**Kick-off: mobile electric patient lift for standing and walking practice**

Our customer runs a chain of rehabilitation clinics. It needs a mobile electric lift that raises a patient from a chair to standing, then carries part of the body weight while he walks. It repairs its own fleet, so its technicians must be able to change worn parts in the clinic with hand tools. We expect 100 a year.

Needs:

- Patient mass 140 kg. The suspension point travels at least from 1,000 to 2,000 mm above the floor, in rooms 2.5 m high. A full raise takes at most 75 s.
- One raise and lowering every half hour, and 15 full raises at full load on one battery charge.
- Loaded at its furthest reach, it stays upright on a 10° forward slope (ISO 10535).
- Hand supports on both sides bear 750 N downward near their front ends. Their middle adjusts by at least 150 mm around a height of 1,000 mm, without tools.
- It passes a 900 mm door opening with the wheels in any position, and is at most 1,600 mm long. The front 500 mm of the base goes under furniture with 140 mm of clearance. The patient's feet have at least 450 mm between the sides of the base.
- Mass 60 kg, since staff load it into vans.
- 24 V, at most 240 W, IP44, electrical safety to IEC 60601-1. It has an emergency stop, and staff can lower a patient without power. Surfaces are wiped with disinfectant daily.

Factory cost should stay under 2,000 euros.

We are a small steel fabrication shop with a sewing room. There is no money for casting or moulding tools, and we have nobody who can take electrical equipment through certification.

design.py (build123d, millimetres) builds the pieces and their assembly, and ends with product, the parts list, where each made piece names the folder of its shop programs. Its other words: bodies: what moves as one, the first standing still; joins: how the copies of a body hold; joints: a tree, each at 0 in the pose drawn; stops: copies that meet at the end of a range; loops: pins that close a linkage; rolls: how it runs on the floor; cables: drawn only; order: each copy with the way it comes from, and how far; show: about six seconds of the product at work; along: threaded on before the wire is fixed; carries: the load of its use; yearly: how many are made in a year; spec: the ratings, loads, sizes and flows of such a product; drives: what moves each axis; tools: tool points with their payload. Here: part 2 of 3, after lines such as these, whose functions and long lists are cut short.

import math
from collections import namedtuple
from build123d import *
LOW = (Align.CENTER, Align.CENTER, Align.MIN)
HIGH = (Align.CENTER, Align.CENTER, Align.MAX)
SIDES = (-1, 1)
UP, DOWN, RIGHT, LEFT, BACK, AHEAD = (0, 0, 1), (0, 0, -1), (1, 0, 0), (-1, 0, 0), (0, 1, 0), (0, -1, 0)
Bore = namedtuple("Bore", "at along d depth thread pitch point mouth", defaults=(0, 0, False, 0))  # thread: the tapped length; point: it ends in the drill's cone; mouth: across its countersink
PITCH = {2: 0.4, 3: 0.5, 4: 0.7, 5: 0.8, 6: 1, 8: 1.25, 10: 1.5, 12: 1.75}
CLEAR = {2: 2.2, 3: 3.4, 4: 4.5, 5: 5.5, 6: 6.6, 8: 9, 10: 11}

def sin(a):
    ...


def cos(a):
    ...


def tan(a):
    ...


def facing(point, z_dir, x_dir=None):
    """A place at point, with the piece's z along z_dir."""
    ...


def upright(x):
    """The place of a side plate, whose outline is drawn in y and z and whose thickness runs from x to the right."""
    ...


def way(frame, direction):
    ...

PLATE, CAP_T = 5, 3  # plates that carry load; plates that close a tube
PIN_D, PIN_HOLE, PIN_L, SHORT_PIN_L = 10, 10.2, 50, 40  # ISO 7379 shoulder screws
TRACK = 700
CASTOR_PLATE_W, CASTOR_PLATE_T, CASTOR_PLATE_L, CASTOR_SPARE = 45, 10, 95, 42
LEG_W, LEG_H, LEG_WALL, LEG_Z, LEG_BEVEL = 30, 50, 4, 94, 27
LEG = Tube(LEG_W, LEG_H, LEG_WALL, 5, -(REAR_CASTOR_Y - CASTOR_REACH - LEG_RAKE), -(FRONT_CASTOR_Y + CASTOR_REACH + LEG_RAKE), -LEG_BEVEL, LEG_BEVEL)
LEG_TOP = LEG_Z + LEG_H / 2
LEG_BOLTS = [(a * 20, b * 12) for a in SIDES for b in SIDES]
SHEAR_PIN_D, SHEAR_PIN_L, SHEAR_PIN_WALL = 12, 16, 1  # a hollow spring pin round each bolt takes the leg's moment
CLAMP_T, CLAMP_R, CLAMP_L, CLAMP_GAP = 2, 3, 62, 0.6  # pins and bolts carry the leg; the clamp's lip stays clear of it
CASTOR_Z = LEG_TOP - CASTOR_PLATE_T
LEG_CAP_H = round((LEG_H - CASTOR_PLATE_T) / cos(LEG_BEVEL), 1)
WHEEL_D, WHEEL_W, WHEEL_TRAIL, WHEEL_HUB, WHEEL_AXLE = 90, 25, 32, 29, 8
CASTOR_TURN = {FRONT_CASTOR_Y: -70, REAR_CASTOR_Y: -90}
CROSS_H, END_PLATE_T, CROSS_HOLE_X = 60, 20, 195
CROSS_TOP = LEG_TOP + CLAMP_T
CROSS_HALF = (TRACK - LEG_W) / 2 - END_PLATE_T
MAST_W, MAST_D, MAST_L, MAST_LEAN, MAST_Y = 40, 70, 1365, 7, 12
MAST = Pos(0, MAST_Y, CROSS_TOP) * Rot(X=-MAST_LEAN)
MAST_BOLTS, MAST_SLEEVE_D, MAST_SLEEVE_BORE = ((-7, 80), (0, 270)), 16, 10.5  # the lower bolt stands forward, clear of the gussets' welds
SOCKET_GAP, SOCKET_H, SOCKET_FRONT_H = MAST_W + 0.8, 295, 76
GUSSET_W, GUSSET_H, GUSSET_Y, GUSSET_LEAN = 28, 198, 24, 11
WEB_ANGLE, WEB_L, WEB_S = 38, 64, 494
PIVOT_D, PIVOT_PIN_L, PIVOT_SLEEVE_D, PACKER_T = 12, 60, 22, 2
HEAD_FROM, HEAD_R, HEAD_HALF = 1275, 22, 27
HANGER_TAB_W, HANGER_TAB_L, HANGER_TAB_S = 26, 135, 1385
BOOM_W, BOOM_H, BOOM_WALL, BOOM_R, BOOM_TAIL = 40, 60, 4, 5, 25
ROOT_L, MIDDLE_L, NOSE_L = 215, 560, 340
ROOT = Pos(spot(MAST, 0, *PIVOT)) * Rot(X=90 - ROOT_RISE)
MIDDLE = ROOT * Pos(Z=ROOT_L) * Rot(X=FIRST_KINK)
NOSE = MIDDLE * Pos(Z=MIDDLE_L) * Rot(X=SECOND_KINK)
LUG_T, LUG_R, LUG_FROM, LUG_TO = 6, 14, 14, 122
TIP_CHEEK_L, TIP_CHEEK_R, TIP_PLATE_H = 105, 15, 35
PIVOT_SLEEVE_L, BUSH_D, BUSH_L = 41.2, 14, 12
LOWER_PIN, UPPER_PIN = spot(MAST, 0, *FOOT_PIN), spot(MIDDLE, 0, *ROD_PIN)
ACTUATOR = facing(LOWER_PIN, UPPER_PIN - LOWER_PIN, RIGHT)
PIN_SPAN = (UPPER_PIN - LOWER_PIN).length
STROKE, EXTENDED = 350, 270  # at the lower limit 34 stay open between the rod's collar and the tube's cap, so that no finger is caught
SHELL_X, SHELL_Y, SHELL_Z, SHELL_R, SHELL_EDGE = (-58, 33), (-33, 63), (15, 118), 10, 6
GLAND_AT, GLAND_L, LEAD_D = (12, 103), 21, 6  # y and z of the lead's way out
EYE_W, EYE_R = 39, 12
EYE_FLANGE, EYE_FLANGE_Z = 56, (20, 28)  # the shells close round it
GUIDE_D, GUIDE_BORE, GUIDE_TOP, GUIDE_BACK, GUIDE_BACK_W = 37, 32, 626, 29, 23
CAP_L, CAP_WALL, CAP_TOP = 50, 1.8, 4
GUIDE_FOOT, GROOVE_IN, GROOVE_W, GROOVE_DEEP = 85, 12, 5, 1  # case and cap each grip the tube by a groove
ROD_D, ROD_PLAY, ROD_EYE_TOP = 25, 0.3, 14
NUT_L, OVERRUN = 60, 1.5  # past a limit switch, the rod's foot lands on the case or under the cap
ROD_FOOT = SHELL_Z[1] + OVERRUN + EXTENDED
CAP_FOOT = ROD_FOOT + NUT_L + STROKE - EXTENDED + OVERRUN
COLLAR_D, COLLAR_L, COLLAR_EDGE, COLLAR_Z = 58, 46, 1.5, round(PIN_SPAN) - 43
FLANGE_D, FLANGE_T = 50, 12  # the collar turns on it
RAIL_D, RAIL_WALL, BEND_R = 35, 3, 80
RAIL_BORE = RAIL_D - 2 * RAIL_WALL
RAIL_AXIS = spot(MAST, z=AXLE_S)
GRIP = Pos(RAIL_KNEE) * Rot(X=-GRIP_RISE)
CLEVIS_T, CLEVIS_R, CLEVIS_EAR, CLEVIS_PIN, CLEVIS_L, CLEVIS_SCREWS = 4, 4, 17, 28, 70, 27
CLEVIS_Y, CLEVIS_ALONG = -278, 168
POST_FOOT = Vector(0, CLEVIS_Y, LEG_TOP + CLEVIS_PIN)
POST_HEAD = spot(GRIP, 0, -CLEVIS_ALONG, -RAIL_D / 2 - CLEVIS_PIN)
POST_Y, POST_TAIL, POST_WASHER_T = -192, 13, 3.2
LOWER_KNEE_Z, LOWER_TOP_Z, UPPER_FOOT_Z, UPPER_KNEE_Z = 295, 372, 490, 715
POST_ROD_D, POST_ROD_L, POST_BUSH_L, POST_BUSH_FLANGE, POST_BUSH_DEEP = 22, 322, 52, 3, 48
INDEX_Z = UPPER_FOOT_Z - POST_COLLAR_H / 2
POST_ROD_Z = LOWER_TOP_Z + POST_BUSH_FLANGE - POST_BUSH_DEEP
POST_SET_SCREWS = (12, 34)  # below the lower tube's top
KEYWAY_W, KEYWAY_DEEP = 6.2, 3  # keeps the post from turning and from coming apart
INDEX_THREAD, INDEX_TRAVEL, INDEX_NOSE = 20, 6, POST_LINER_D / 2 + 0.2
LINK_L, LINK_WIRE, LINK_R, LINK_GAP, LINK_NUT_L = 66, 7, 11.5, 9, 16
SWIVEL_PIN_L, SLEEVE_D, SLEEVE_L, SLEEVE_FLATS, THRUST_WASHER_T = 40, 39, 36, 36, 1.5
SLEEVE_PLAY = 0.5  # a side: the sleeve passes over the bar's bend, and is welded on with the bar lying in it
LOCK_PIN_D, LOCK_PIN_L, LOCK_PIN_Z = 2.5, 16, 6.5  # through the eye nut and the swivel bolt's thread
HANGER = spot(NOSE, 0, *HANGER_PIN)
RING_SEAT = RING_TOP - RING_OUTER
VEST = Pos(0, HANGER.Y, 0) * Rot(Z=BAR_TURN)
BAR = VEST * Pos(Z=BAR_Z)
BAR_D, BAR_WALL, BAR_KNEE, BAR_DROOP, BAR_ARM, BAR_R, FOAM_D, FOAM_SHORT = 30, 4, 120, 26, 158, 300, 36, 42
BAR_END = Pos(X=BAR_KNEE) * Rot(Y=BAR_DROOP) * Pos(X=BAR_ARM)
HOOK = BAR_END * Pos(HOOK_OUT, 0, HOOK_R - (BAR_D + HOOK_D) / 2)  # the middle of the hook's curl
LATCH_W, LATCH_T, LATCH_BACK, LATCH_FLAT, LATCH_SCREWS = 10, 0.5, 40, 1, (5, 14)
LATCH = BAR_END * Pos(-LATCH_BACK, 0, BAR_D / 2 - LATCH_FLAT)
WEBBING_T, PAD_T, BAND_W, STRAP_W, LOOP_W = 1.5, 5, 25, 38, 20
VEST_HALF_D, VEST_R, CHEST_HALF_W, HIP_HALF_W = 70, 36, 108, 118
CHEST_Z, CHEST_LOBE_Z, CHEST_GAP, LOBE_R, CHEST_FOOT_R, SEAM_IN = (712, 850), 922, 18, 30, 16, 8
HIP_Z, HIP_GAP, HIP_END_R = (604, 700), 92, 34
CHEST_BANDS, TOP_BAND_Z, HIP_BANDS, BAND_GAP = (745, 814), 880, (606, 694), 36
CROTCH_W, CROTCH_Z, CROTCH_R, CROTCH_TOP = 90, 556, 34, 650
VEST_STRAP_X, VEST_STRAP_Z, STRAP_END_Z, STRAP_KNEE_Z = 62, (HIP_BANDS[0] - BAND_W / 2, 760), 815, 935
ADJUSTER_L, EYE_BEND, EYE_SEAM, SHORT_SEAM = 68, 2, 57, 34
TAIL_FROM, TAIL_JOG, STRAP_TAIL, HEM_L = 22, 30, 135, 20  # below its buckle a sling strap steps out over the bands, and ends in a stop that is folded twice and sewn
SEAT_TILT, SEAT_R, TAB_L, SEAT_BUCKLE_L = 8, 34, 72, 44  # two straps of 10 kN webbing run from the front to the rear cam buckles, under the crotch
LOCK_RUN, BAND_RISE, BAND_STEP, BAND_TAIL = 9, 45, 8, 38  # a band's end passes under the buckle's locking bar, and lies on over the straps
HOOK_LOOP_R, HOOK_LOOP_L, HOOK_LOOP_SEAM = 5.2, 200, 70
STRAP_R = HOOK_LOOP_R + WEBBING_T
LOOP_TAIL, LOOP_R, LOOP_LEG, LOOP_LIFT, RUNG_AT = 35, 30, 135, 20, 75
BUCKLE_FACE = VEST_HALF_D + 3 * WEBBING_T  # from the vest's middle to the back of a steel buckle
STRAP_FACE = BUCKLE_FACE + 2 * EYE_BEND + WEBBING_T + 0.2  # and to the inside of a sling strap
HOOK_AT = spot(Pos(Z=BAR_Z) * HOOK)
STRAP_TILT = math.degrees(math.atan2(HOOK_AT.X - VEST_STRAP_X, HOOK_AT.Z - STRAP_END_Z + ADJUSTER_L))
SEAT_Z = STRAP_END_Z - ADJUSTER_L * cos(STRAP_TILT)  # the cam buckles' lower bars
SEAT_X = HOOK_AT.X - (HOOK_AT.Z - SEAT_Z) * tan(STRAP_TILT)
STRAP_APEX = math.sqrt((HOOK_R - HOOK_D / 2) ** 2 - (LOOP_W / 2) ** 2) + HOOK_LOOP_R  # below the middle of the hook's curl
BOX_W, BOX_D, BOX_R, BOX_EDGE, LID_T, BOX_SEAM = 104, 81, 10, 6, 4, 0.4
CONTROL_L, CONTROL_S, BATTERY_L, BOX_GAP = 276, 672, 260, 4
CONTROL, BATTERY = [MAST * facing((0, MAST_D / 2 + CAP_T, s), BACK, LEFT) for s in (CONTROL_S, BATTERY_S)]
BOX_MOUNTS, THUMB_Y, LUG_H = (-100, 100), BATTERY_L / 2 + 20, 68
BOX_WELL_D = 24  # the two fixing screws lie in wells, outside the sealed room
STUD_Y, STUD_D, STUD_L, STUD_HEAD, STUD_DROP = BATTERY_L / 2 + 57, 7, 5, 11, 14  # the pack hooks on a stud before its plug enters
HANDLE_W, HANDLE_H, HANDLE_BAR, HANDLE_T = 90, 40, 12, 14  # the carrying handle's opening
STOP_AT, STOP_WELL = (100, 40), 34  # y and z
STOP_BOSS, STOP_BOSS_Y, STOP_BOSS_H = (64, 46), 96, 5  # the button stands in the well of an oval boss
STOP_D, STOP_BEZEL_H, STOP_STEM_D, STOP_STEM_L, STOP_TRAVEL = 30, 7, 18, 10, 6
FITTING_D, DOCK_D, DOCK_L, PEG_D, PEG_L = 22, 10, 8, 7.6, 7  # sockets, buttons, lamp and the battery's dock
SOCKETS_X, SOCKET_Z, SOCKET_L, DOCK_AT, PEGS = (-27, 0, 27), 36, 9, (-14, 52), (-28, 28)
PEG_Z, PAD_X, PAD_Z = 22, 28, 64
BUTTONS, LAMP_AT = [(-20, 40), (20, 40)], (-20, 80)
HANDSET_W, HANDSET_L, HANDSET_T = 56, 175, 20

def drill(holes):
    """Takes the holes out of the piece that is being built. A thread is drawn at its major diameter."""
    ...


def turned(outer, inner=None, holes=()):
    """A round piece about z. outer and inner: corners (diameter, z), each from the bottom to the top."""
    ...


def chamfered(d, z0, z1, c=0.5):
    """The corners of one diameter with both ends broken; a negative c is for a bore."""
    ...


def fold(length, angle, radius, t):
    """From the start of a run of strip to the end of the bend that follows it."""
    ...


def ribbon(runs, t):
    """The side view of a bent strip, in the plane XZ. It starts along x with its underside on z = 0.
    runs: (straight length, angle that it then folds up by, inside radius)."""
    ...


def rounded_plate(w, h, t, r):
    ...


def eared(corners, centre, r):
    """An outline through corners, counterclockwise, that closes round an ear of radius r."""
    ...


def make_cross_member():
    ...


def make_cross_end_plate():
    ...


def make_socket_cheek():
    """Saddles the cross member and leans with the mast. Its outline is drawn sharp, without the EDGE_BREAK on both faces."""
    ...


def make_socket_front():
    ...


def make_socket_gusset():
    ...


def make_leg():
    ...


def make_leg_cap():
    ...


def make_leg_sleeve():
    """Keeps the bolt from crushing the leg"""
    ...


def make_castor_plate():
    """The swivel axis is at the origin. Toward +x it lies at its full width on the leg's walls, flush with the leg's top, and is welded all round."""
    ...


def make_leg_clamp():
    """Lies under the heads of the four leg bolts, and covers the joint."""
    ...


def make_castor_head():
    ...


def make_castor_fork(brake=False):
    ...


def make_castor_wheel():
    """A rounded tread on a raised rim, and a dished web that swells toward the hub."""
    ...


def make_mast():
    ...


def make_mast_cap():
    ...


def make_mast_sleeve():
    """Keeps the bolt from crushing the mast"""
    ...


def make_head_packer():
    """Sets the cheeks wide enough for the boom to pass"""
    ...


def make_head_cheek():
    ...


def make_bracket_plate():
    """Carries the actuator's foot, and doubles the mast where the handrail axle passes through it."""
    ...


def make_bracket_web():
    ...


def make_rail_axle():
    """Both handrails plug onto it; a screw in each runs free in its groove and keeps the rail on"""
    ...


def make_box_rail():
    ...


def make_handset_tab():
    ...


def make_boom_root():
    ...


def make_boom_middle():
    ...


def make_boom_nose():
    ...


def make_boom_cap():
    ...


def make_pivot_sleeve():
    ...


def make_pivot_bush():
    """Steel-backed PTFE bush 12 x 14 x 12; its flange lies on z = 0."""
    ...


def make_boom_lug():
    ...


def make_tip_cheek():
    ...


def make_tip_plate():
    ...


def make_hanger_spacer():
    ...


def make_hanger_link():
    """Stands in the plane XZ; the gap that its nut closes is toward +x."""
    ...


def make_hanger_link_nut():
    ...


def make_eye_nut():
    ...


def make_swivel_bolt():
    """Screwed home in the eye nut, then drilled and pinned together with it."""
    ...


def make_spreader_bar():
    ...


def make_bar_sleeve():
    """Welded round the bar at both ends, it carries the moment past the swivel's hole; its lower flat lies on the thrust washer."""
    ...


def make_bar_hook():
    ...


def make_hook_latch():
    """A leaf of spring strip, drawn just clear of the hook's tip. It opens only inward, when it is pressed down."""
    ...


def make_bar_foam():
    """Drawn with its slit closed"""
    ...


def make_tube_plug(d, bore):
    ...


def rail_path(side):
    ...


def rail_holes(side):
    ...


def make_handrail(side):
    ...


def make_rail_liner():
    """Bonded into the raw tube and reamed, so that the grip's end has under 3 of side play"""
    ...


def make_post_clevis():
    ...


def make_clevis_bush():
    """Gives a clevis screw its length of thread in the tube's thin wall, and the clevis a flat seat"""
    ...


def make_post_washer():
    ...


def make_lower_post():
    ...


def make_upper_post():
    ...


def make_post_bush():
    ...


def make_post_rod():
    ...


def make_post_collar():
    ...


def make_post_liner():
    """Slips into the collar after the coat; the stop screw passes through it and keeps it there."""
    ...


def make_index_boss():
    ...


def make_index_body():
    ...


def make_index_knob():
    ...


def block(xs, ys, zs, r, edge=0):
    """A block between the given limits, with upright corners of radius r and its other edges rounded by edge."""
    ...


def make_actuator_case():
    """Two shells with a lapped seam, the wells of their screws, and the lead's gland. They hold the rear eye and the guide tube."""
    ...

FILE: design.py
def make_rear_eye():
    with BuildPart() as eye:
        with BuildSketch(Plane.YZ):
            Circle(EYE_R)
            Rectangle(2 * EYE_R, EYE_FLANGE_Z[0], align=(Align.CENTER, Align.MIN))
            Circle(PIN_HOLE / 2, mode=Mode.SUBTRACT)
        extrude(amount=EYE_W / 2, both=True)
        add(block((-EYE_FLANGE / 2, EYE_FLANGE / 2), (-EYE_FLANGE / 2, EYE_FLANGE / 2), EYE_FLANGE_Z, SHELL_R))
    return eye.part


def guide_outline(grow=0):
    """The guide tube's outside: round in front, with a back that holds the limit switches."""
    r, half, back = GUIDE_D / 2 + grow, GUIDE_BACK_W / 2 + grow / 2, GUIDE_BACK + grow
    with BuildSketch() as outline:
        add(eared([(half, back), (-half, back)], (0, 0), r))
        fillet(outline.vertices().group_by(Axis.Y)[-1], 3 + grow)
    return outline.sketch


def make_guide_tube():
    with BuildPart() as tube:
        with BuildSketch(Plane.XY.offset(GUIDE_FOOT)):
            add(guide_outline())
            Circle(GUIDE_BORE / 2, mode=Mode.SUBTRACT)
        extrude(amount=GUIDE_TOP - GUIDE_FOOT)
        for z in (GUIDE_FOOT + GROOVE_IN, GUIDE_TOP - GROOVE_IN):
            with BuildSketch(Plane.XY.offset(z)):
                add(guide_outline(GROOVE_DEEP))
                add(guide_outline(-GROOVE_DEEP), mode=Mode.SUBTRACT)
            extrude(amount=GROOVE_W / 2, both=True, mode=Mode.SUBTRACT)
    return tube.part


def make_tube_cap():
    """Guides and wipes the push rod."""
    top = GUIDE_TOP + CAP_TOP
    with BuildPart() as cap:
        with BuildSketch(Plane.XY.offset(top)):
            add(guide_outline(CAP_WALL))
        extrude(amount=-CAP_L)
        fillet(cap.edges().group_by(Axis.Z)[-1], 1.5)
        with Locations((0, 0, CAP_FOOT)):
            Cylinder(GUIDE_BORE / 2, top - CAP_FOOT, align=LOW)
        add(make_guide_tube(), mode=Mode.SUBTRACT)
        drill([Bore((0, 0, top), DOWN, ROD_D + ROD_PLAY, top - CAP_FOOT)])
    return cap.part


def make_push_rod():
    """The actuator's output, from its foot in the guide tube to its eye."""
    nut, end = ROD_FOOT + NUT_L, round(PIN_SPAN) + ROD_EYE_TOP
    low, high = COLLAR_Z - FLANGE_T / 2, COLLAR_Z + FLANGE_T / 2
    return turned([*chamfered(GUIDE_BORE - ROD_PLAY, ROD_FOOT, nut), (ROD_D, nut), (ROD_D, low), (FLANGE_D, low), (FLANGE_D, high), (ROD_D, high), (ROD_D, end - 3), (ROD_D - 6, end)],
                  None, [Bore((-ROD_D / 2, 0, PIN_SPAN), RIGHT, PIN_HOLE, ROD_D)])


def make_rod_collar():
    """The actuator's grip for lowering without power: turned by hand against its own brake, it winds the rod in."""
    bore, room, half, seat = ROD_D + ROD_PLAY, FLANGE_D + ROD_PLAY, COLLAR_L / 2, (FLANGE_T + ROD_PLAY) / 2
    return turned(chamfered(COLLAR_D, -half, half, COLLAR_EDGE), [(bore, -half), (bore, -seat), (room, -seat), (room, seat), (bore, seat), (bore, half)])


# Control box, battery pack and handset. They are bought with the actuator as one system; their insides are left undrawn

def box_case(length):
    """A back plate toward the mast, and a cover; a seam runs between them."""
    with BuildPart() as case:
        with BuildSketch():
            RectangleRounded(BOX_W, length, BOX_R)
        extrude(amount=BOX_D)
        fillet(case.edges().group_by(Axis.Z)[-1], BOX_EDGE)
        with BuildSketch(Plane.XY.offset(LID_T)):
            RectangleRounded(BOX_W, length, BOX_R)
            RectangleRounded(BOX_W - 2 * BOX_SEAM, length - 2 * BOX_SEAM, BOX_R - BOX_SEAM, mode=Mode.SUBTRACT)
        extrude(amount=BOX_SEAM, mode=Mode.SUBTRACT)
    return case.part


def make_control_box():
    top = CONTROL_L / 2
    with BuildPart() as box:
        add(box_case(CONTROL_L))
        with Locations(*[facing((x, top, PEG_Z), BACK) for x in PEGS]):  # the battery pack stands on two pegs
            Cylinder(7, BOX_GAP, align=LOW)
            Cylinder(PEG_D / 2, BOX_GAP + PEG_L, align=LOW)
        with Locations(*[facing((s * PAD_X, top, PAD_Z), BACK) for s in SIDES]):  # and on two pads beyond its centre of weight
            Cylinder(4, BOX_GAP, align=LOW)
        with BuildPart() as boss:
            with BuildSketch(Plane.YZ.offset(BOX_W / 2)):
                with Locations((STOP_BOSS_Y, STOP_AT[1])):
                    SlotOverall(*STOP_BOSS)
            extrude(amount=STOP_BOSS_H)
            fillet(boss.edges().group_by(Axis.X)[-1], 3)
            drill([Bore((BOX_W / 2, *STOP_AT), RIGHT, STOP_WELL, STOP_BOSS_H)])
        with Locations(facing((BOX_W / 2, *STOP_AT), RIGHT, UP)):  # the stop button's bezel
            add(turned([(STOP_D - 0.5, 0), (STOP_D - 0.5, 5), (STOP_D - 3, STOP_BEZEL_H)]))
        with Locations(*[facing((x, -top, SOCKET_Z), AHEAD) for x in SOCKETS_X]):  # M12 sockets for handset, charger and actuator
            add(turned([(FITTING_D, 0), (FITTING_D, 3), (16, 3), (16, SOCKET_L)], [(12, 0), (12, SOCKET_L)]))
        with Locations(*[(x, y, BOX_D) for x, y in BUTTONS]):  # up and down, drawn at rest
            add(turned([(FITTING_D, 0), (FITTING_D - 1, 2), (13, 2), (13, 3.5)]))
        with Locations((*LAMP_AT, BOX_D)):
            add(turned([(FITTING_D, 0), (FITTING_D - 1, 2), (12, 2), (8, 4)]))
        drill([Bore((BOX_W / 2 + STOP_BEZEL_H, *STOP_AT), LEFT, STOP_STEM_D + 0.3, STOP_STEM_L),
               Bore((DOCK_AT[0], top, DOCK_AT[1]), AHEAD, DOCK_D + 0.4, DOCK_L, mouth=DOCK_D + 2),
               *[Bore((0, y, BOX_D), DOWN, d, depth) for y in BOX_MOUNTS for d, depth in ((BOX_WELL_D, BOX_D - LID_T), (CLEAR[5], BOX_D))]])
    return box.part


def make_battery_pack():
    top = BATTERY_L / 2
    with BuildPart() as pack:
        add(box_case(BATTERY_L))
        with BuildSketch():  # the lug, with its keyhole
            add(eared([(-BOX_W / 2 + BOX_R, top), (BOX_W / 2 - BOX_R, top)], (0, top + LUG_H - 22), 22))
            with Locations((0, STUD_Y - STUD_DROP / 2)):
                SlotCenterToCenter(STUD_DROP + 1, STUD_D + 0.6, rotation=90, mode=Mode.SUBTRACT)
            with Locations((0, STUD_Y - STUD_DROP)):
                Circle(STUD_HEAD / 2 + 1, mode=Mode.SUBTRACT)
        extrude(amount=LID_T)
        with BuildSketch(Plane.XY.offset(BOX_D - 30)):  # carrying handle
            with Locations((0, top + HANDLE_H + HANDLE_BAR)):
                RectangleRounded(BOX_W, HANDLE_H + HANDLE_BAR + 3 * BOX_R, BOX_R, align=(Align.CENTER, Align.MAX))
            with Locations((0, top)):
                RectangleRounded(HANDLE_W, HANDLE_H, 5, align=(Align.CENTER, Align.MIN), mode=Mode.SUBTRACT)
        extrude(amount=HANDLE_T)
        with Locations(facing((DOCK_AT[0], -top, DOCK_AT[1]), AHEAD)):  # the plug that docks in the control box
            add(turned([(FITTING_D, 0), (FITTING_D, BOX_GAP / 2), (DOCK_D, BOX_GAP / 2), (DOCK_D, BOX_GAP + DOCK_L - 2), (DOCK_D - 2, BOX_GAP + DOCK_L - 1)]))
        drill([Bore((0, THUMB_Y, 0), UP, CLEAR[5], LID_T), *[Bore((x, -top, PEG_Z), BACK, PEG_D + 0.6, PEG_L + 1, mouth=PEG_D + 2) for x in PEGS]])
    return pack.part


def make_lead_plug(lead):
    """M12 plug with a ribbed strain relief; without a lead, a blanking cap."""
    ribs = [corner for k in range(5) for corner in ((13 - k, 36 + 4 * k), (12.4 - k, 38.5 + 4 * k), (11 - k * 0.8, 38.5 + 4 * k), (11 - k * 0.8, 40 + 4 * k))]
    body = [(12, 1), (12, 9), (15, 9), (15, 20)]
    return turned(body + [(14, 21), (14, 35), *ribs], [(0, 1), (0, 30), (lead + 0.2, 30), (lead + 0.2, 56)]) if lead else turned(body)


def make_stop_head():
    """The control box's side is z = 0."""
    with BuildPart() as head:
        with Locations((0, 0, STOP_BEZEL_H + STOP_TRAVEL)):
            Cylinder(STOP_D / 2, 11, align=LOW)
            fillet(head.edges().group_by(Axis.Z)[-1], 6)
            Cylinder(STOP_STEM_D / 2, STOP_STEM_L, align=HIGH)
    return head.part


def make_handset():
    """Two-button hand control; its hook hangs on the top edge of the tab, at the origin."""
    with BuildPart() as handset:
        add(block((-HANDSET_W / 2, HANDSET_W / 2), (3 - HANDSET_L, 3), (0, HANDSET_T), 18, 6))
        with Locations((0, 0, -CAP_T - 3.2)):
            Box(20, 3, 14, align=(Align.CENTER, Align.MIN, Align.MIN))
            Box(20, 24, 3, align=(Align.CENTER, Align.MAX, Align.MIN))
        with Locations((0, -35, HANDSET_T), (0, -70, HANDSET_T)):
            Cylinder(12, 1.5, align=LOW)
        with Locations(facing((0, 3 - HANDSET_L, HANDSET_T / 2), AHEAD)):
            Cone(6, 4, 18, align=LOW)
            Cylinder(2.6, 18, align=LOW, mode=Mode.SUBTRACT)
    return handset.part


# Vest and straps. The cloth lies in flats and even curves

def wrap_runs(half_w, gap, grow, t):
    """Once round the body, from one edge of the opening in front to the other; grow is added to the pads' outside."""
    front, side, r = half_w - VEST_R, 2 * (VEST_HALF_D - VEST_R), VEST_R + grow - t
    return [(front - gap / 2, 90, r), (side, 90, r), (2 * front, 90, r), (side, 90, r), (front - gap / 2, 0, 0)]


def wrap_place(gap, grow, z):
    return VEST * facing((-gap / 2, -VEST_HALF_D - grow, z), BACK, LEFT)


def eye(run, seam):
    """A run of webbing, and its fold round a buckle's bar; so long a seam then lies back on it."""
    return run, -180 - math.degrees(math.asin((2 * EYE_BEND - 0.15) / seam)), EYE_BEND


def with_tails(runs, both=True):
    """A band that starts, or starts and ends, in a free tail, by which it is drawn tight through its buckle."""
    start = [(BAND_TAIL, -BAND_RISE, 6), (BAND_STEP, BAND_RISE, 3), (LOCK_RUN, -180, EYE_BEND)]
    end = [(runs[-1][0], -180, EYE_BEND), (LOCK_RUN, BAND_RISE, 3), (BAND_STEP, -BAND_RISE, 6), (BAND_TAIL, 0, 0)]
    return start + (runs[:-1] + end if both else runs)


def laid_from(runs, n):
    """Where webbing starts, if it is at the origin after n runs."""
    frame = Location()
    for run in runs[:n]:
        frame *= fold(*run, WEBBING_T)
    return frame.inverse()


def eye_start(runs):
    """Where webbing starts, if it leaves its first buckle at the origin."""
    return laid_from(runs, next(n for n, run in enumerate(runs, 1) if run[1] <= -180))


CHEST_RUNS = [(length, -angle, radius) for length, angle, radius in wrap_runs(CHEST_HALF_W, CHEST_GAP, 0, PAD_T)]  # its outside is up
CHEST_SEAMS = [((x, 12, PAD_T), (x, CHEST_LOBE_Z - CHEST_Z[0] - 24, PAD_T)) for x in (SEAM_IN, -CHEST_GAP - SEAM_IN)]
HIP_RUNS = wrap_runs(HIP_HALF_W, HIP_GAP, 0, PAD_T)
CHEST_BAND_RUNS, HIP_BAND_RUNS = [with_tails(wrap_runs(half, BAND_GAP, WEBBING_T, WEBBING_T)) for half in (CHEST_HALF_W, HIP_HALF_W)]
TOP_BAND_RUNS = with_tails([(CHEST_HALF_W - VEST_R - BAND_GAP / 2, 0, 0)], False)
EYE_SLACK = BAND_W / 2 * tan(STRAP_TILT - SEAT_TILT)  # the cam buckle's bar lies a little askew in its eye
TAB_RUNS = [eye(SHORT_SEAM, SHORT_SEAM), eye(TAB_L + EYE_SLACK, SHORT_SEAM), (SHORT_SEAM, 0, 0)]
SEAT_DROP = (SEAT_Z - CROTCH_Z) / cos(SEAT_TILT) - SEAT_R
SEAT_RUNS = [eye(EYE_SEAM, EYE_SEAM), (SEAT_DROP + EYE_SLACK, 90, SEAT_R), (2 * (BUCKLE_FACE - WEBBING_T - SEAT_R), 90, SEAT_R),
             eye(SEAT_DROP - TAB_L - SEAT_BUCKLE_L, SHORT_SEAM), (SHORT_SEAM, 0, 0)]


def make_chest_pad():
    high, lobe, flat = CHEST_Z[1] - CHEST_Z[0], CHEST_LOBE_Z - CHEST_Z[0], CHEST_RUNS[0][0]
    with BuildPart() as pad:
        extrude(ribbon(CHEST_RUNS, PAD_T), amount=high, dir=BACK)
        for z, spans in ((0, [(0, flat), (-CHEST_GAP - flat, -CHEST_GAP)]), (PAD_T - 2 * VEST_HALF_D, [(-CHEST_GAP - flat, flat)])):
            with BuildSketch(Plane.XY.offset(z)) as lobes:
                for x0, x1 in spans:
                    with Locations((x0, 0)):
                        Rectangle(x1 - x0, lobe, align=Align.MIN)
                fillet(lobes.vertices().group_by(Axis.Y)[-1], LOBE_R)
            extrude(amount=PAD_T)
        fillet([e for e in pad.edges().filter_by(Axis.Z).group_by(Axis.Y)[0] if -CHEST_GAP - 1 < e.center().X < 1], CHEST_FOOT_R)
        with BuildSketch(Plane.XY.offset(PAD_T)):  # the stitching along the front edges
            for start, end in CHEST_SEAMS:
                with Locations(start[:2]):
                    Rectangle(0.6, end[1] - start[1], align=(Align.CENTER, Align.MIN))
        extrude(amount=-0.3, mode=Mode.SUBTRACT)
    return pad.part


def make_hip_pad():
    with BuildPart() as pad:
        extrude(ribbon(HIP_RUNS, PAD_T), amount=HIP_Z[1] - HIP_Z[0], dir=BACK)
        fillet([e for e in pad.edges().filter_by(Axis.Z) if -HIP_GAP - 1 < e.center().X < 1 and e.center().Z < PAD_T], HIP_END_R)
    return pad.part


def make_webbing(runs, width):
    with BuildPart() as webbing:
        extrude(eye_start(runs) * ribbon(runs, WEBBING_T), amount=width / 2, both=True)
    return webbing.part


def make_belly_panel():
    """The crotch pad's front flap; it is tucked in behind the hip bands, and carries no load."""
    return rounded_plate(2 * (HIP_HALF_W - VEST_R), HIP_Z[1] - HIP_Z[0], WEBBING_T, 3)


def closed(runs, angle, radius):
    """Goes on from runs at so many degrees down to the first run, and lies back on it up to its start, to be sewn with it."""
    frame = Location()
    for run in [*runs, (0, -angle, radius)]:
        frame *= fold(*run, WEBBING_T)
    slope = (frame.position.Z - 2 * WEBBING_T - 0.1) / sin(angle)
    return [*runs, (slope, -angle, radius), (frame.position.X - slope * cos(angle), 0, 0)]


CROTCH_HALF = VEST_HALF_D - PAD_T
CROTCH_RUNS = [(CROTCH_TOP - CROTCH_Z - CROTCH_R - PAD_T, 90, CROTCH_R), (2 * (CROTCH_HALF - CROTCH_R - PAD_T) - WEBBING_T, 90, CROTCH_R), (CROTCH_TOP - CROTCH_Z - CROTCH_R - PAD_T, 0, 0)]


def make_crotch_pad():
    with BuildPart() as pad:
        extrude(ribbon(CROTCH_RUNS, PAD_T), amount=CROTCH_W / 2, both=True)
    return pad.part


def make_vest_strap():
    return rounded_plate(STRAP_W, VEST_STRAP_Z[1] - VEST_STRAP_Z[0], WEBBING_T, 1)


def buckle_frame(length, width):
    """Two round bars for webbing of this width, length apart along x, between two rails. It lies on z = 0."""
    with BuildPart() as frame:
        with BuildSketch(Plane.XZ):
            with Locations((0, EYE_BEND)):
                SlotCenterToCenter(length, 2 * EYE_BEND)
        extrude(amount=width / 2 + 3.5, both=True)
        with BuildSketch(Plane.XZ):
            with Locations((0, EYE_BEND)):
                Rectangle(length, 4 * EYE_BEND)
                with GridLocations(length, 0, 2, 1):
                    Circle(EYE_BEND, mode=Mode.SUBTRACT)
        extrude(amount=width / 2 + 0.2, both=True, mode=Mode.SUBTRACT)
    return frame.part


def make_band_buckle():
    """Drawn shut, with a ladder lock at each end."""
    half = BAND_GAP / 2 - EYE_BEND - WEBBING_T - 0.5
    with BuildPart() as buckle:
        add(block((-half, half), (-17, 17), (0.3, 8), 4, 2))
        for s in SIDES:
            with Locations((s * (BAND_GAP + LOCK_RUN - 2) / 2, 0, 0)):
                Box(LOCK_RUN - 2, BAND_W + 7, 8, align=LOW)
                Box(LOCK_RUN, BAND_W + 0.4, 2 * EYE_BEND + WEBBING_T, align=LOW, mode=Mode.SUBTRACT)
        add(buckle_frame(BAND_GAP, BAND_W))
        with Locations(*[(-2, s * 17, 6.5) for s in SIDES]):
            Box(12, 5, 4, mode=Mode.SUBTRACT)  # the release prongs lie in these windows
        with Locations((7, 0, 8)):
            Box(0.8, 36, 2, mode=Mode.SUBTRACT)
    return buckle.part


def make_adjuster():
    """Steel cam buckle, drawn shut, with the cam toward +x. The sling strap runs straight through, between anvil and cam and behind two cross bars,
    which its hem can't pass; the vest hangs on the round bar behind it."""
    end, half, slot, front = ADJUSTER_L / 2, STRAP_W / 2 + 0.2, STRAP_FACE - BUCKLE_FACE, 9.5
    with BuildPart() as buckle:
        add(block((-end - 5, end), (-half - 3.3, half + 3.3), (0, front), 1.5, 0.8))
        with BuildSketch(Plane.XZ):
            with Locations((0, slot)):
                Rectangle(2 * ADJUSTER_L, WEBBING_T, align=(Align.CENTER, Align.MIN))
            for x0, x1, high in ((-ADJUSTER_L, 1, slot), (-end - 2, -14, front), (-10, 1, front)):
                with Locations((x0, 0)):
                    Rectangle(x1 - x0, high, align=Align.MIN)
            with Locations((-end, EYE_BEND)):
                Circle(EYE_BEND, mode=Mode.SUBTRACT)
        extrude(amount=half, both=True, mode=Mode.SUBTRACT)
        with Locations((14, 0, front)):
            Cylinder(5, 1, align=LOW)
    return buckle.part


def make_seat_buckle():
    """Drawn shut, in one piece. It opens only when both wings are pressed together, and not under load"""
    half, side = SEAT_BUCKLE_L / 2 - EYE_BEND - WEBBING_T - 0.5, BAND_W / 2 + 4
    with BuildPart() as buckle:
        add(buckle_frame(SEAT_BUCKLE_L, BAND_W))
        add(block((-half, half), (-side, side), (0.3, 8), 4, 1.5))
        add(block((-2, 9), (-side - 3, side + 3), (2, 6.5), 2.5))  # the wings
        with Locations((-6, 0, 8)):
            Box(0.8, 2 * side, 2, mode=Mode.SUBTRACT)
    return buckle.part


# On each side one sling strap goes up the front and one up the back, to a narrower loop that lies in the hook. Their z runs up toward the hook's curl.
STRAP_LOWER = (STRAP_KNEE_Z - STRAP_END_Z) / cos(STRAP_TILT)
STRAP_DROP = (HOOK_AT.Z - STRAP_END_Z) / cos(STRAP_TILT) - STRAP_APEX
KNEE_R = 60
STRAP_REACH = math.hypot(STRAP_FACE - KNEE_R, STRAP_DROP - STRAP_LOWER)
STRAP_SPLAY = math.degrees(math.atan2(STRAP_FACE - KNEE_R, STRAP_DROP - STRAP_LOWER) + math.asin((KNEE_R - STRAP_R) / STRAP_REACH))
STRAP_RUN = math.sqrt(STRAP_REACH ** 2 - (KNEE_R - STRAP_R) ** 2)
TAIL_RUNS = [(HEM_L - 4, -180, WEBBING_T), (HEM_L, -180, 2.3), (STRAP_TAIL, TAIL_JOG, 6), (8, -TAIL_JOG, 6)]
STRAP_RUNS = [*TAIL_RUNS, (TAIL_FROM + ADJUSTER_L + STRAP_LOWER, STRAP_SPLAY, KNEE_R), (STRAP_RUN - HOOK_LOOP_L + HOOK_LOOP_SEAM, 0, 0)]
HOOK_LOOP_RUNS = [(HOOK_LOOP_L, 180 - 2 * STRAP_SPLAY, HOOK_LOOP_R), (HOOK_LOOP_L, 0, 0)]
STRAP_START = facing((0, -STRAP_FACE - WEBBING_T, -STRAP_DROP - ADJUSTER_L - TAIL_FROM), BACK, UP)


def make_sling_strap():
    with BuildPart() as strap:
        extrude(laid_from(STRAP_RUNS, len(TAIL_RUNS)) * ribbon(STRAP_RUNS, WEBBING_T), amount=STRAP_W / 2, both=True)
    return strap.part


def strap_face(down, back=False):
    """A place on the outside of the hook loop, so far down from the hook, with x up the loop and z out of it."""
    return Rot(Z=180 * back) * Rot(X=-STRAP_SPLAY) * facing((0, -STRAP_R, -down), AHEAD, UP)


LOOP_BEND = 8
LOOP_CLOSE = 2 * math.degrees(math.atan2(LOOP_R, LOOP_LEG))
LOOP_RUNS = closed([(LOOP_TAIL, LOOP_LIFT, LOOP_BEND), (LOOP_LEG, 180 + LOOP_CLOSE, LOOP_R)], LOOP_LIFT + LOOP_CLOSE, LOOP_BEND)
RUNG_RUNS = [(LOOP_TAIL, 180 + LOOP_CLOSE, LOOP_R * RUNG_AT / LOOP_LEG - WEBBING_T), (LOOP_TAIL, 0, 0)]
RUNG = fold(*LOOP_RUNS[0], WEBBING_T) * Pos(RUNG_AT - LOOP_TAIL, 0, WEBBING_T)


def make_loop(runs):
    """The hook loop; a spare loop for a longer hang, with both its ends in one seam; or the rung that is sewn across a spare loop."""
    with BuildPart() as loop:
        extrude(ribbon(runs, WEBBING_T), amount=LOOP_W / 2, both=True)
    return loop.part


# Standard fasteners: the face that bears on the work lies on z = 0

def hex_socket(z, across, deep):
    with Locations((0, 0, z)):
        add(Solid.extrude(Face(Wire.make_polygon([(across / 2 / cos(30) * cos(a), across / 2 / cos(30) * sin(a)) for a in range(0, 360, 60)])), (0, 0, -deep)), mode=Mode.SUBTRACT)


def shank(d, length):
    return [(d - 1.2 * PITCH[d], -length), (d, 0.6 * PITCH[d] - length), (d, 0)]


def make_button_screw(d, length):
    head, high, key = {4: (7.6, 2.2, 2.5), 5: (9.5, 2.75, 3), 6: (10.5, 3.3, 4), 8: (14, 4.4, 5), 10: (17.5, 5.5, 6)}[d]
    with BuildPart() as screw:
        with BuildSketch(Plane.XZ):
            with BuildLine():
                side = Polyline((0, high), (0, -length), *[(x / 2, z) for x, z in shank(d, length)], (head / 2, 0), (head / 2, 0.15 * high))
                dome = RadiusArc(side @ 1, (0.62 * key, high), -0.55 * head)
                Line(dome @ 1, side @ 0)
            make_face()
        revolve(axis=Axis.Z)
        hex_socket(high, key, 0.55 * high)
    return screw.part


def make_cap_screw(d, length):
    head, key = {4: (7, 3), 10: (16, 8)}[d]
    with BuildPart() as screw:
        add(turned([*shank(d, length), (head, 0), (head, 0.9 * d), (0.9 * head, d)]))
        hex_socket(d, key, 0.55 * d)
    return screw.part


def make_battery_stud():
    with BuildPart() as stud:
        add(turned([*shank(5, 7), (STUD_D, 0), (STUD_D, STUD_L), (STUD_HEAD, STUD_L), (STUD_HEAD, STUD_L + 2.2), (STUD_HEAD - 1, STUD_L + 2.7)]))
        with Locations((0, 0, STUD_L + 2.7)):
            Box(STUD_HEAD, 1.2, 2.6, mode=Mode.SUBTRACT)
    return stud.part


def make_set_screw(d, length):
    with BuildPart() as screw:
        add(turned(shank(d, length)))
        hex_socket(0, d / 2, 0.4 * d)
    return screw.part


def make_thumb_screw():
    return turned([*shank(5, 12), (10, 0), (10, 7), (20, 7), (20, 11), (19, 11.5)])


def make_shoulder_screw(d, length):
    """The shoulder's end lies on z = 0, the head above it."""
    m, thread, head, high, key = {10: (8, 13, 16, 7, 5), 12: (10, 16, 18, 8, 6)}[d]
    with BuildPart() as screw:
        add(turned([*shank(m, thread)[:2], (m, -2.8), (0.78 * m, -2.8), (0.78 * m, 0), (d - 0.6, 0), (d, 0.3), (d, length), (head, length), (head, length + high - 0.7), (head - 1.4, length + high)]))
        hex_socket(length + high, key, 0.6 * high)
    return screw.part


def make_lock_nut(d):
    across, high, total = {8: (13, 6.8, 9.2), 10: (16, 8.4, 11.4)}[d]
    with BuildPart() as nut:
        with BuildSketch():
            RegularPolygon(across / 2, 6, major_radius=False)
        extrude(amount=total)
        add(turned([(across, 0), (1.16 * across, 0.1 * d), (1.16 * across, high - 0.1 * d), (0.94 * across, high), (0.8 * across, total)], [(d, 0), (d, total)]), mode=Mode.INTERSECT)
    return nut.part


def make_washer(bore, outside, t):
    return turned([(outside, 0), (outside, t)], [(bore, 0), (bore, t)])

def make_spring_pin(d, length, wall):
    """Drawn as it sits in its hole, about z = 0."""
    with BuildPart() as pin:
        add(turned([(d - wall, -length / 2), (d, wall - length / 2), (d, length / 2 - wall), (d - wall, length / 2)], [(d - 2 * wall, -length / 2), (d - 2 * wall, length / 2)]))
        Box(0.12 * d, d, length, align=(Align.CENTER, Align.MAX, Align.CENTER), mode=Mode.SUBTRACT)
    return pin.part


# Places

def along_x(point, x):
    return Vector(x, point.Y, point.Z)


def plate_x(side, inner, t):
    """Where the thickness of a side plate starts, if its inner face is so far from the middle."""
    return inner if side > 0 else -inner - t


LEGS = [facing((s * TRACK / 2, 0, LEG_Z), AHEAD, RIGHT) for s in SIDES]
LEG_ENDS = [(leg, end, bevel) for leg in LEGS for end, bevel in ((LEG.end, LEG.end_bevel), (LEG.start, LEG.start_bevel + 180))]
LEG_JOINTS = [facing((s * (TRACK - LEG_W) / 2, y, LEG_Z + z), (s, 0, 0), (0, y, z)) for s in SIDES for y, z in LEG_BOLTS]  # each pin's slit lies in line with its load
CASTORS = [Pos(s * TRACK / 2, y, CASTOR_Z) * Rot(Z=turn) for y, turn in CASTOR_TURN.items() for s in SIDES]
POSTS = [Pos(s * TRACK / 2, 0, 0) for s in SIDES]
CLEVISES = [post * Pos(0, CLEVIS_Y, LEG_TOP) for post in POSTS] + [post * GRIP * Pos(0, -CLEVIS_ALONG, -RAIL_D / 2) * Rot(Y=180) for post in POSTS]
INDEXES = [post * facing((0, POST_Y - INDEX_NOSE - INDEX_THREAD, INDEX_Z), AHEAD) for post in POSTS]
PINS = [facing(along_x(p, PIN_L / 2), LEFT) for p in (LOWER_PIN, HANGER)] + [facing(along_x(p, s * (TRACK - PIN_L) / 2), (s, 0, 0)) for p in (POST_FOOT, POST_HEAD) for s in SIDES]
SHORT_PIN = facing(along_x(UPPER_PIN, SHORT_PIN_L / 2), LEFT)
PIVOT_AT = ROOT.position
HEAD_FACE = MAST_W / 2 + PACKER_T + PLATE
PIVOT_PIN = facing(along_x(PIVOT_AT, PIVOT_PIN_L - HEAD_FACE - 3), LEFT)
FLIP = Rot(X=180)
COLLAR = ACTUATOR * Pos(Z=COLLAR_Z)
LINK = Pos(0, HANGER.Y, HANGER.Z + PIN_D / 2 + LINK_WIRE - LINK_L / 2) * Rot(Z=90)
SWIVEL = Pos(0, HANGER.Y, RING_SEAT)
HALVES = [Rot(Z=180), Rot(Z=0)]  # the left and the right half of bar and vest
STRAPS = [VEST * half * Pos(HOOK_AT.X, 0, HOOK_AT.Z) * Rot(Y=STRAP_TILT) * Pos(Z=-STRAP_APEX) for half in HALVES]
LOOPS = [STRAPS[0] * strap_face(72, True) * Rot(Z=-1), STRAPS[0] * strap_face(45) * Rot(Z=190), STRAPS[1] * strap_face(40, True) * Rot(Z=-38), STRAPS[1] * strap_face(72) * Rot(Z=192)]
VEST_FACES = [(VEST * half * facing((0, -VEST_HALF_D - WEBBING_T, 0), AHEAD, RIGHT), s) for half in HALVES[::-1] for s in SIDES]
ADJUSTERS = [strap * half * facing((0, -BUCKLE_FACE, -STRAP_DROP - ADJUSTER_L / 2), AHEAD, UP) for strap in STRAPS for half in HALVES]
FRONT = VEST_FACES[0][0]
SEATS = [VEST * Pos(s * SEAT_X, 0, SEAT_Z) * Rot(Y=s * SEAT_TILT) for s in SIDES]
SOCKETS = [CONTROL * facing((x, -CONTROL_L / 2, SOCKET_Z), AHEAD) for x in SOCKETS_X]
STOP = CONTROL * facing((BOX_W / 2, *STOP_AT), RIGHT, UP)
TAB = MAST * facing((0, MAST_D / 2, HANGER_TAB_S), BACK, LEFT)
HANDSET = TAB * Pos(0, HANGER_TAB_L / 2, CAP_T)
GLAND = ACTUATOR * facing((SHELL_X[0], *GLAND_AT), LEFT, BACK)


def each(places, piece):
    return [place * piece for place in places]


if __name__ == "__main__":
    assembly = Compound(children=[
        facing((0, 0, CROSS_TOP - CROSS_H / 2), RIGHT, BACK) * make_cross_member(),  # Cross member-1
        *each([facing((s * CROSS_HALF, 0, CROSS_TOP - CROSS_H / 2), (s, 0, 0), (0, s, 0)) for s in SIDES], make_cross_end_plate()),  # Cross end plate
        *each([upright(plate_x(s, SOCKET_GAP / 2, PLATE)) for s in SIDES], make_socket_cheek()),  # Socket cheek
        facing((0, -CROSS_H / 2, CROSS_TOP - CROSS_H + SOCKET_FRONT_H / 2), AHEAD, RIGHT) * make_socket_front(),  # Socket front-1
        *each([Pos(s * (SOCKET_GAP / 2 + PLATE), GUSSET_Y, CROSS_TOP) * Rot(X=-GUSSET_LEAN) * facing((0, PLATE * min(s, 0), 0), (0, -s, 0), (s, 0, 0)) for s in SIDES], make_socket_gusset()),  # Socket gusset
        *each(LEGS, make_leg()),  # Leg
        *each([leg * Pos(Z=end) * Rot(X=bevel) * Pos(Y=(LEG_CAP_H - LEG_H / cos(LEG_BEVEL)) / 2 * (1 if end > 0 else -1)) for leg, end, bevel in LEG_ENDS], make_leg_cap()),  # Leg cap
        *each(LEG_JOINTS, make_leg_sleeve()),  # Leg sleeve
        *each(LEG_JOINTS, make_spring_pin(SHEAR_PIN_D, SHEAR_PIN_L, SHEAR_PIN_WALL)),  # Leg shear pin
        *each([Pos(c.position) * Rot(Z=90 if c.position.Y < 0 else -90) for c in CASTORS], make_castor_plate()),  # Castor plate
        *each([facing((s * ((TRACK + LEG_W) / 2 + CLAMP_T), 0, LEG_Z - LEG_H / 2), (-s, 0, 0), UP) for s in SIDES], make_leg_clamp()),  # Leg clamp
        *each([facing((s * ((TRACK + LEG_W) / 2 + CLAMP_T), y, LEG_Z + z), (s, 0, 0)) for s in SIDES for y, z in LEG_BOLTS], make_button_screw(8, 50)),  # Leg bolt, thread lock
        *each(CASTORS, make_castor_head()),  # Castor head
        *each(CASTORS[:2], make_castor_fork()),  # Castor fork
        *each(CASTORS[2:], make_castor_fork(brake=True)),  # Braked castor fork
        *each(CASTORS, make_castor_wheel()),  # Castor wheel
        *each([c * Pos(Z=CASTOR_PLATE_T) for c in CASTORS], make_button_screw(10, 20)),  # Castor bolt, thread lock
        MAST * make_mast(),  # Mast-1
        MAST * Pos(Z=MAST_L) * make_mast_cap(),  # Mast cap-1
        *each([MAST * facing((-MAST_W / 2, *bolt), RIGHT) for bolt in MAST_BOLTS], make_mast_sleeve()),  # Mast sleeve
        *each([MAST * upright(plate_x(s, MAST_W / 2, PACKER_T)) * Pos(0, (MAST_L + HEAD_FROM) / 2 - 2) for s in SIDES], make_head_packer()),  # Head packer
        *each([MAST * upright(plate_x(s, MAST_W / 2 + PACKER_T, PLATE)) for s in SIDES], make_head_cheek()),  # Head cheek
        *each([MAST * upright(plate_x(s, MAST_W / 2, PLATE)) for s in SIDES], make_bracket_plate()),  # Bracket plate
        MAST * Pos(0, -MAST_D / 2, WEB_S) * Rot(X=180 - WEB_ANGLE) * Pos(Y=WEB_L / 2) * make_bracket_web(),  # Bracket web-1
        facing(RAIL_AXIS, RIGHT) * make_rail_axle(),  # Rail axle-1
        TAB * make_handset_tab(),  # Handset tab-1
        *each([MAST * facing((-SOCKET_GAP / 2 - PLATE - 2, *bolt), LEFT) for bolt in MAST_BOLTS], make_cap_screw(10, 80)),  # Mast bolt
        *each([MAST * facing((s * (SOCKET_GAP / 2 + PLATE), *bolt), (s, 0, 0)) for s in SIDES for bolt in MAST_BOLTS]
              + [PIVOT_PIN * FLIP, BAR * Pos(Z=SLEEVE_PLAY + SLEEVE_FLATS / 2)], make_washer(10.5, 20, 2)),  # Washer M10
        *each([MAST * facing((SOCKET_GAP / 2 + PLATE + 2, *bolt), RIGHT) for bolt in MAST_BOLTS] + [PIVOT_PIN * FLIP * Pos(Z=2)], make_lock_nut(10)),  # Lock nut M10
        ROOT * make_boom_root(),  # Boom root-1
        MIDDLE * make_boom_middle(),  # Boom middle-1
        NOSE * make_boom_nose(),  # Boom nose-1
        ROOT * Pos(Z=-BOOM_TAIL - CAP_T) * make_boom_cap(),  # Boom cap-1
        facing(along_x(PIVOT_AT, -PIVOT_SLEEVE_L / 2), RIGHT) * make_pivot_sleeve(),  # Pivot sleeve-1
        *each([facing(along_x(PIVOT_AT, s * PIVOT_SLEEVE_L / 2), (s, 0, 0)) for s in SIDES], make_pivot_bush()),  # Pivot bush
        *each([MIDDLE * upright(plate_x(s, BOOM_W / 2 - LUG_T, LUG_T)) for s in SIDES], make_boom_lug()),  # Boom lug
        *each([NOSE * upright(plate_x(s, BOOM_W / 2, PLATE)) for s in SIDES], make_tip_cheek()),  # Tip cheek
        NOSE * Pos(0, (BOOM_H - TIP_PLATE_H) / 2, NOSE_L) * make_tip_plate(),  # Tip plate-1
        PIVOT_PIN * make_shoulder_screw(PIVOT_D, PIVOT_PIN_L),  # Pivot bolt-1
        *each([facing(along_x(PIVOT_AT, s * HEAD_FACE), (s, 0, 0)) for s in SIDES], make_washer(13, 24, 3)),  # Pivot washer
        *each(PINS, make_shoulder_screw(PIN_D, PIN_L)),  # Joint bolt
        SHORT_PIN * make_shoulder_screw(PIN_D, SHORT_PIN_L),  # Rod bolt-1
        *each([pin * FLIP for pin in PINS + [SHORT_PIN]], make_washer(8.4, 16, 1.6)),  # Washer M8
        *each([pin * FLIP * Pos(Z=1.6) for pin in PINS + [SHORT_PIN]], make_lock_nut(8)),  # Lock nut M8
        ACTUATOR * make_actuator_case(),  # Actuator case-1
        ACTUATOR * make_rear_eye(),  # Rear eye-1
        ACTUATOR * make_guide_tube(),  # Guide tube-1
        ACTUATOR * make_tube_cap(),  # Tube cap-1
        ACTUATOR * make_push_rod(),  # Push rod-1
        COLLAR * make_rod_collar(),  # Rod collar-1
        Location() * make_handrail(-1),  # Left handrail-1
        Location() * make_handrail(1),  # Right handrail-1
        *each([facing(rail_path(s)[0], (s, 0, 0), AHEAD) for s in SIDES], make_rail_liner()),  # Rail liner
        *each([facing(rail_path(s)[-1], way(GRIP, AHEAD)) for s in SIDES], make_tube_plug(RAIL_D, RAIL_BORE)),  # Rail plug
        *each([facing(rail_holes(s)[0].at, BACK) for s in SIDES], make_button_screw(6, 8)),  # Rail screw, thread lock
        *each([clevis * Pos(0, s * CLEVIS_SCREWS) for clevis in CLEVISES for s in SIDES], make_clevis_bush()),  # Clevis bush
        *each(CLEVISES, make_post_clevis()),  # Post clevis
        *each([clevis * Pos(0, s * CLEVIS_SCREWS, CLEVIS_T) for clevis in CLEVISES for s in SIDES], make_button_screw(6, 12)),  # Clevis screw, thread lock
        *each([clevis * facing((s * (RAIL_D / 2 + 0.15), 0, CLEVIS_PIN), (s, 0, 0)) for clevis in CLEVISES for s in SIDES], make_post_washer()),  # Post washer
        *each(POSTS, make_lower_post()),  # Lower post
        *each([post * Pos(0, POST_Y, LOWER_TOP_Z) for post in POSTS], make_post_bush()),  # Post bush
        *each([post * Pos(0, POST_Y, POST_ROD_Z) for post in POSTS], make_post_rod()),  # Post rod
        *each([post * facing((-RAIL_D / 2, POST_Y, LOWER_TOP_Z - z), LEFT) for post in POSTS for z in POST_SET_SCREWS], make_set_screw(6, 16)),  # Post set screw, thread lock
        *each(POSTS, make_upper_post()),  # Upper post
        *each([post * Pos(0, POST_Y, UPPER_FOOT_Z) for post in POSTS], make_post_collar()),  # Post collar
        *each([post * Pos(0, POST_Y, UPPER_FOOT_Z) for post in POSTS], make_post_liner()),  # Post liner
        *each([post * facing((KEYWAY_DEEP - POST_ROD_D / 2 - 12.4, POST_Y, INDEX_Z), LEFT) for post in POSTS], make_set_screw(6, 12)),  # Post stop screw, thread lock
        *each(INDEXES, make_index_boss()),  # Index boss
        *each(INDEXES, make_index_body()),  # Index plunger body
        *each(INDEXES, make_index_knob()),  # Index plunger knob
        *each([facing(along_x(HANGER, s * (LINK_WIRE / 2 + 0.15)), (s, 0, 0)) for s in SIDES], make_hanger_spacer()),  # Hanger spacer
        LINK * make_hanger_link(),  # Hanger link-1
        LINK * Pos(X=LINK_R) * make_hanger_link_nut(),  # Hanger link nut-1
        SWIVEL * make_eye_nut(),  # Eye nut-1
        SWIVEL * FLIP * make_swivel_bolt(),  # Swivel bolt, thread lock-1
        SWIVEL * facing((0, 0, LOCK_PIN_Z), BACK) * make_spring_pin(LOCK_PIN_D, LOCK_PIN_L, 0.5),  # Swivel lock pin-1
        SWIVEL * Pos(Z=-SWIVEL_PIN_L) * make_washer(10.2, 20, THRUST_WASHER_T),  # Swivel thrust washer-1
        BAR * make_spreader_bar(),  # Spreader bar-1
        BAR * facing((0, 0, SLEEVE_PLAY), RIGHT, BACK) * make_bar_sleeve(),  # Bar sleeve-1
        *each([BAR * half * HOOK for half in HALVES], make_bar_hook()),  # Bar hook
        *each([BAR * half for half in HALVES], make_bar_foam()),  # Bar foam
        *each([BAR * half * BAR_END * Rot(Y=90) for half in HALVES], make_tube_plug(BAR_D, BAR_D - 2 * BAR_WALL)),  # Bar plug
        *each([BAR * half * LATCH for half in HALVES], make_hook_latch()),  # Hook latch
        *each([BAR * half * LATCH * Pos(x, 0, LATCH_T) for half in HALVES for x in LATCH_SCREWS], make_button_screw(4, 6)),  # Latch screw, thread lock
        *each([strap * half * STRAP_START for strap in STRAPS for half in HALVES], make_sling_strap()),  # Sling strap
        *each([strap * strap_face(HOOK_LOOP_L) * FLIP for strap in STRAPS], make_loop(HOOK_LOOP_RUNS)),  # Hook loop
        *each(LOOPS, make_loop(LOOP_RUNS)),  # Strap loop
        *each([loop * RUNG for loop in LOOPS], make_loop(RUNG_RUNS)),  # Loop rung
        VEST * facing((CHEST_GAP / 2, PAD_T - VEST_HALF_D, CHEST_Z[0]), AHEAD, RIGHT) * make_chest_pad(),  # Chest pad-1
        wrap_place(HIP_GAP, 0, HIP_Z[0]) * make_hip_pad(),  # Hip pad-1
        *each([wrap_place(BAND_GAP, WEBBING_T, z) for z in CHEST_BANDS], make_webbing(CHEST_BAND_RUNS, BAND_W)),  # Chest band
        *each([wrap_place(BAND_GAP, WEBBING_T, z) for z in HIP_BANDS], make_webbing(HIP_BAND_RUNS, BAND_W)),  # Hip band
        *each([FRONT * Pos(Y=TOP_BAND_Z) * half * Pos(X=BAND_GAP / 2) * FLIP for half in HALVES], make_webbing(TOP_BAND_RUNS, BAND_W)),  # Top band
        FRONT * Pos(0, sum(HIP_Z) / 2, -PAD_T - 2 * WEBBING_T) * make_belly_panel(),  # Belly panel-1
        VEST * facing((0, WEBBING_T - CROTCH_HALF, CROTCH_TOP), BACK, DOWN) * make_crotch_pad(),  # Crotch pad-1
        *each([face * Pos(s * VEST_STRAP_X, sum(VEST_STRAP_Z) / 2) for face, s in VEST_FACES], make_vest_strap()),  # Vest strap
        *each([seat * facing((0, -BUCKLE_FACE, EYE_SLACK), BACK, DOWN) for seat in SEATS], make_webbing(TAB_RUNS, BAND_W)),  # Adjuster tab
        *each([seat * facing((0, -BUCKLE_FACE, -TAB_L - SEAT_BUCKLE_L / 2), AHEAD, UP) for seat in SEATS], make_seat_buckle()),  # Seat buckle
        *each([seat * facing((0, BUCKLE_FACE, EYE_SLACK), AHEAD, DOWN) for seat in SEATS], make_webbing(SEAT_RUNS, BAND_W)),  # Seat strap
        *each(ADJUSTERS, make_adjuster()),  # Strap adjuster
        *each([FRONT * Pos(0, z) for z in (TOP_BAND_Z, *CHEST_BANDS, *HIP_BANDS)], make_band_buckle()),  # Band buckle
        MAST * facing((0, MAST_D / 2, 0), BACK, LEFT) * make_box_rail(),  # Box rail-1
        CONTROL * make_control_box(),  # Control box-1
        *each([CONTROL * Pos(0, y, LID_T) for y in BOX_MOUNTS], make_button_screw(5, 12)),  # Box screw
        STOP * make_stop_head(),  # Emergency stop head-1
        SOCKETS[2] * make_lead_plug(LEAD_D),  # Actuator plug-1
        SOCKETS[0] * make_lead_plug(5),  # Handset plug-1
        SOCKETS[1] * make_lead_plug(0),  # Charger socket cap-1
        BATTERY * Pos(Y=STUD_Y) * make_battery_stud(),  # Battery stud-1
        BATTERY * make_battery_pack(),  # Battery pack-1
        BATTERY * Pos(0, THUMB_Y, LID_T) * make_thumb_screw(),  # Thumb screw-1
        HANDSET * make_handset(),  # Handset-1
    ])

# The product

S355, S235, STAINLESS, ACETAL = "structural steel S355", "mild steel S235", "stainless steel 304", "acetal (POM)"
BLACK, WHITE, PALE, GREY = "black paint", "#f1f1ec paint", "#dcdedb plastic", "#b4b7c2 plastic"
MADE = [
    (S355, BLACK, ["Cross member", "Cross end plate", "Socket cheek", "Socket front", "Socket gusset", "Leg", "Leg cap", "Leg sleeve", "Castor plate",
                   "Left handrail", "Right handrail", "Clevis bush", "Spreader bar", "Bar hook"]),
    (S235, BLACK, ["Leg clamp"]),
    (S355, WHITE, ["Mast", "Mast cap", "Mast sleeve", "Head packer", "Head cheek", "Bracket plate", "Bracket web", "Rail axle", "Handset tab", "Box rail", "Boom root", "Boom middle", "Boom nose",
                   "Boom cap", "Pivot sleeve", "Boom lug", "Tip cheek", "Tip plate", "Lower post", "Upper post", "Post bush", "Post collar", "Index boss"]),
    (S235, WHITE, ["Post clevis"]),
    ("alloy steel 42CrMo4", "#8d8b84 steel", ["Post rod"]),
    (STAINLESS, "stainless steel", ["Bar sleeve"]),
    ("stainless steel 301, spring hard", "stainless steel", ["Hook latch"]),
    ("phosphor bronze", "bronze", ["Rail liner"]),
    (ACETAL, "black plastic", ["Hanger spacer", "Post washer", "Post liner"]),
    ("fabric", "#4c8fe8 fabric", ["Chest pad", "Hip pad", "Crotch pad"]),
    ("fabric", "#151517 fabric", ["Sling strap", "Hook loop", "Strap loop", "Loop rung", "Chest band", "Hip band", "Top band", "Belly panel", "Seat strap", "Vest strap", "Adjuster tab"]),
]


def bought(name, material, finish, grams, *threads):
    return {"bought": name, "material": material, "finish": finish, "grams": grams, **({"threads": list(threads)} if threads else {})}


def thread(male, d, pitch, z0, z1, x=0):
    return {"male": male, "d": d, "pitch": pitch, "from": [x, 0, z0], "to": [x, 0, z1]}


def shoulder_screw(d, length, grams, note=""):
    m, end = {10: (8, -13), 12: (10, -16)}[d]
    return bought(f"shoulder screw {d} x {length}, M{m}, ISO 7379, 12.9, zinc flake to ISO 10683{note}", "alloy steel 12.9", "zinc flake steel", grams, thread(True, m, PITCH[m], -2.8, end))


CASTOR_NAME = f"swivel castor {WHEEL_D} x {WHEEL_W}, trail {WHEEL_TRAIL}, {round(CASTOR_Z)} high, tapped king pin M10, 150 kg, the rear pair with brakes"
# Actuator, control box, battery pack and handset are one supplier's certified system for patient hoists, ordered with these ratings and their type test
RATED_PUSH, LIFT_SPEED, VOLTS, AMPS = 10000, 6, 24, 10  # N, mm/s of the rod at that push, and what the motor then draws
ACTUATOR_NAME = (f"linear actuator for patient hoists, {VOLTS} V, {RATED_PUSH} N push only, {LIFT_SPEED} mm/s and {AMPS} A at full load, stroke {STROKE}, {round(PIN_SPAN) - EXTENDED} between eyes when closed, "
                 "self-locking, with brake, safety nut, limit switches, manual lowering and lead, duty 10%, IPX4, IEC 60601-1")
CONTROL_NAME = (f"control box for patient hoists, {VOLTS} V, one channel, cut-off at {AMPS} A, with emergency stop button, up and down buttons, charge control and plug-in charger, "
                "IPX4, IEC 60601-1")
BATTERY_NAME = f"battery pack for patient hoists, {VOLTS} V 5 Ah, sealed lead-acid, with 15 A fuse and dock plug, IPX4, IEC 60601-1"
INDEX_NAME = "index plunger M12x1.5, pin 6, travel 6, no rest position"
LINK_NAME = "oval screw link 7 x 66, EN 362 class Q, 25 kN"
HANDSET_INSERT, ACTUATOR_INSERT = "A-coded, 3 poles, 4 A", "L-coded, 5 poles, 16 A"  # the charger's is B-coded: no plug fits another's socket
SOCKET_THREADS = [{"male": False, "d": 12, "pitch": 1, "from": [x, -CONTROL_L / 2, SOCKET_Z], "to": [x, -CONTROL_L / 2 - SOCKET_L, SOCKET_Z]} for x in SOCKETS_X]
PLUG_THREAD = thread(True, 12, 1, 1, 9)
BOUGHT = {
    "Leg bolt, thread lock": {"bought": "ISO7380 M8x50", "finish": "zinc steel"},
    "Castor bolt, thread lock": {"bought": "ISO7380 M10x20", "finish": "zinc steel"},
    "Mast bolt": {"bought": "ISO4762 M10x80", "finish": "zinc steel"},
    "Clevis screw, thread lock": {"bought": "ISO7380 M6x12", "finish": "zinc steel"},
    "Rail screw, thread lock": {"bought": "ISO7380 M6x8", "finish": "zinc steel"},
    "Box screw": {"bought": "ISO7380 M5x12", "finish": "zinc steel"},
    "Latch screw, thread lock": {"bought": "ISO7380 M4x6", "finish": "zinc steel"},
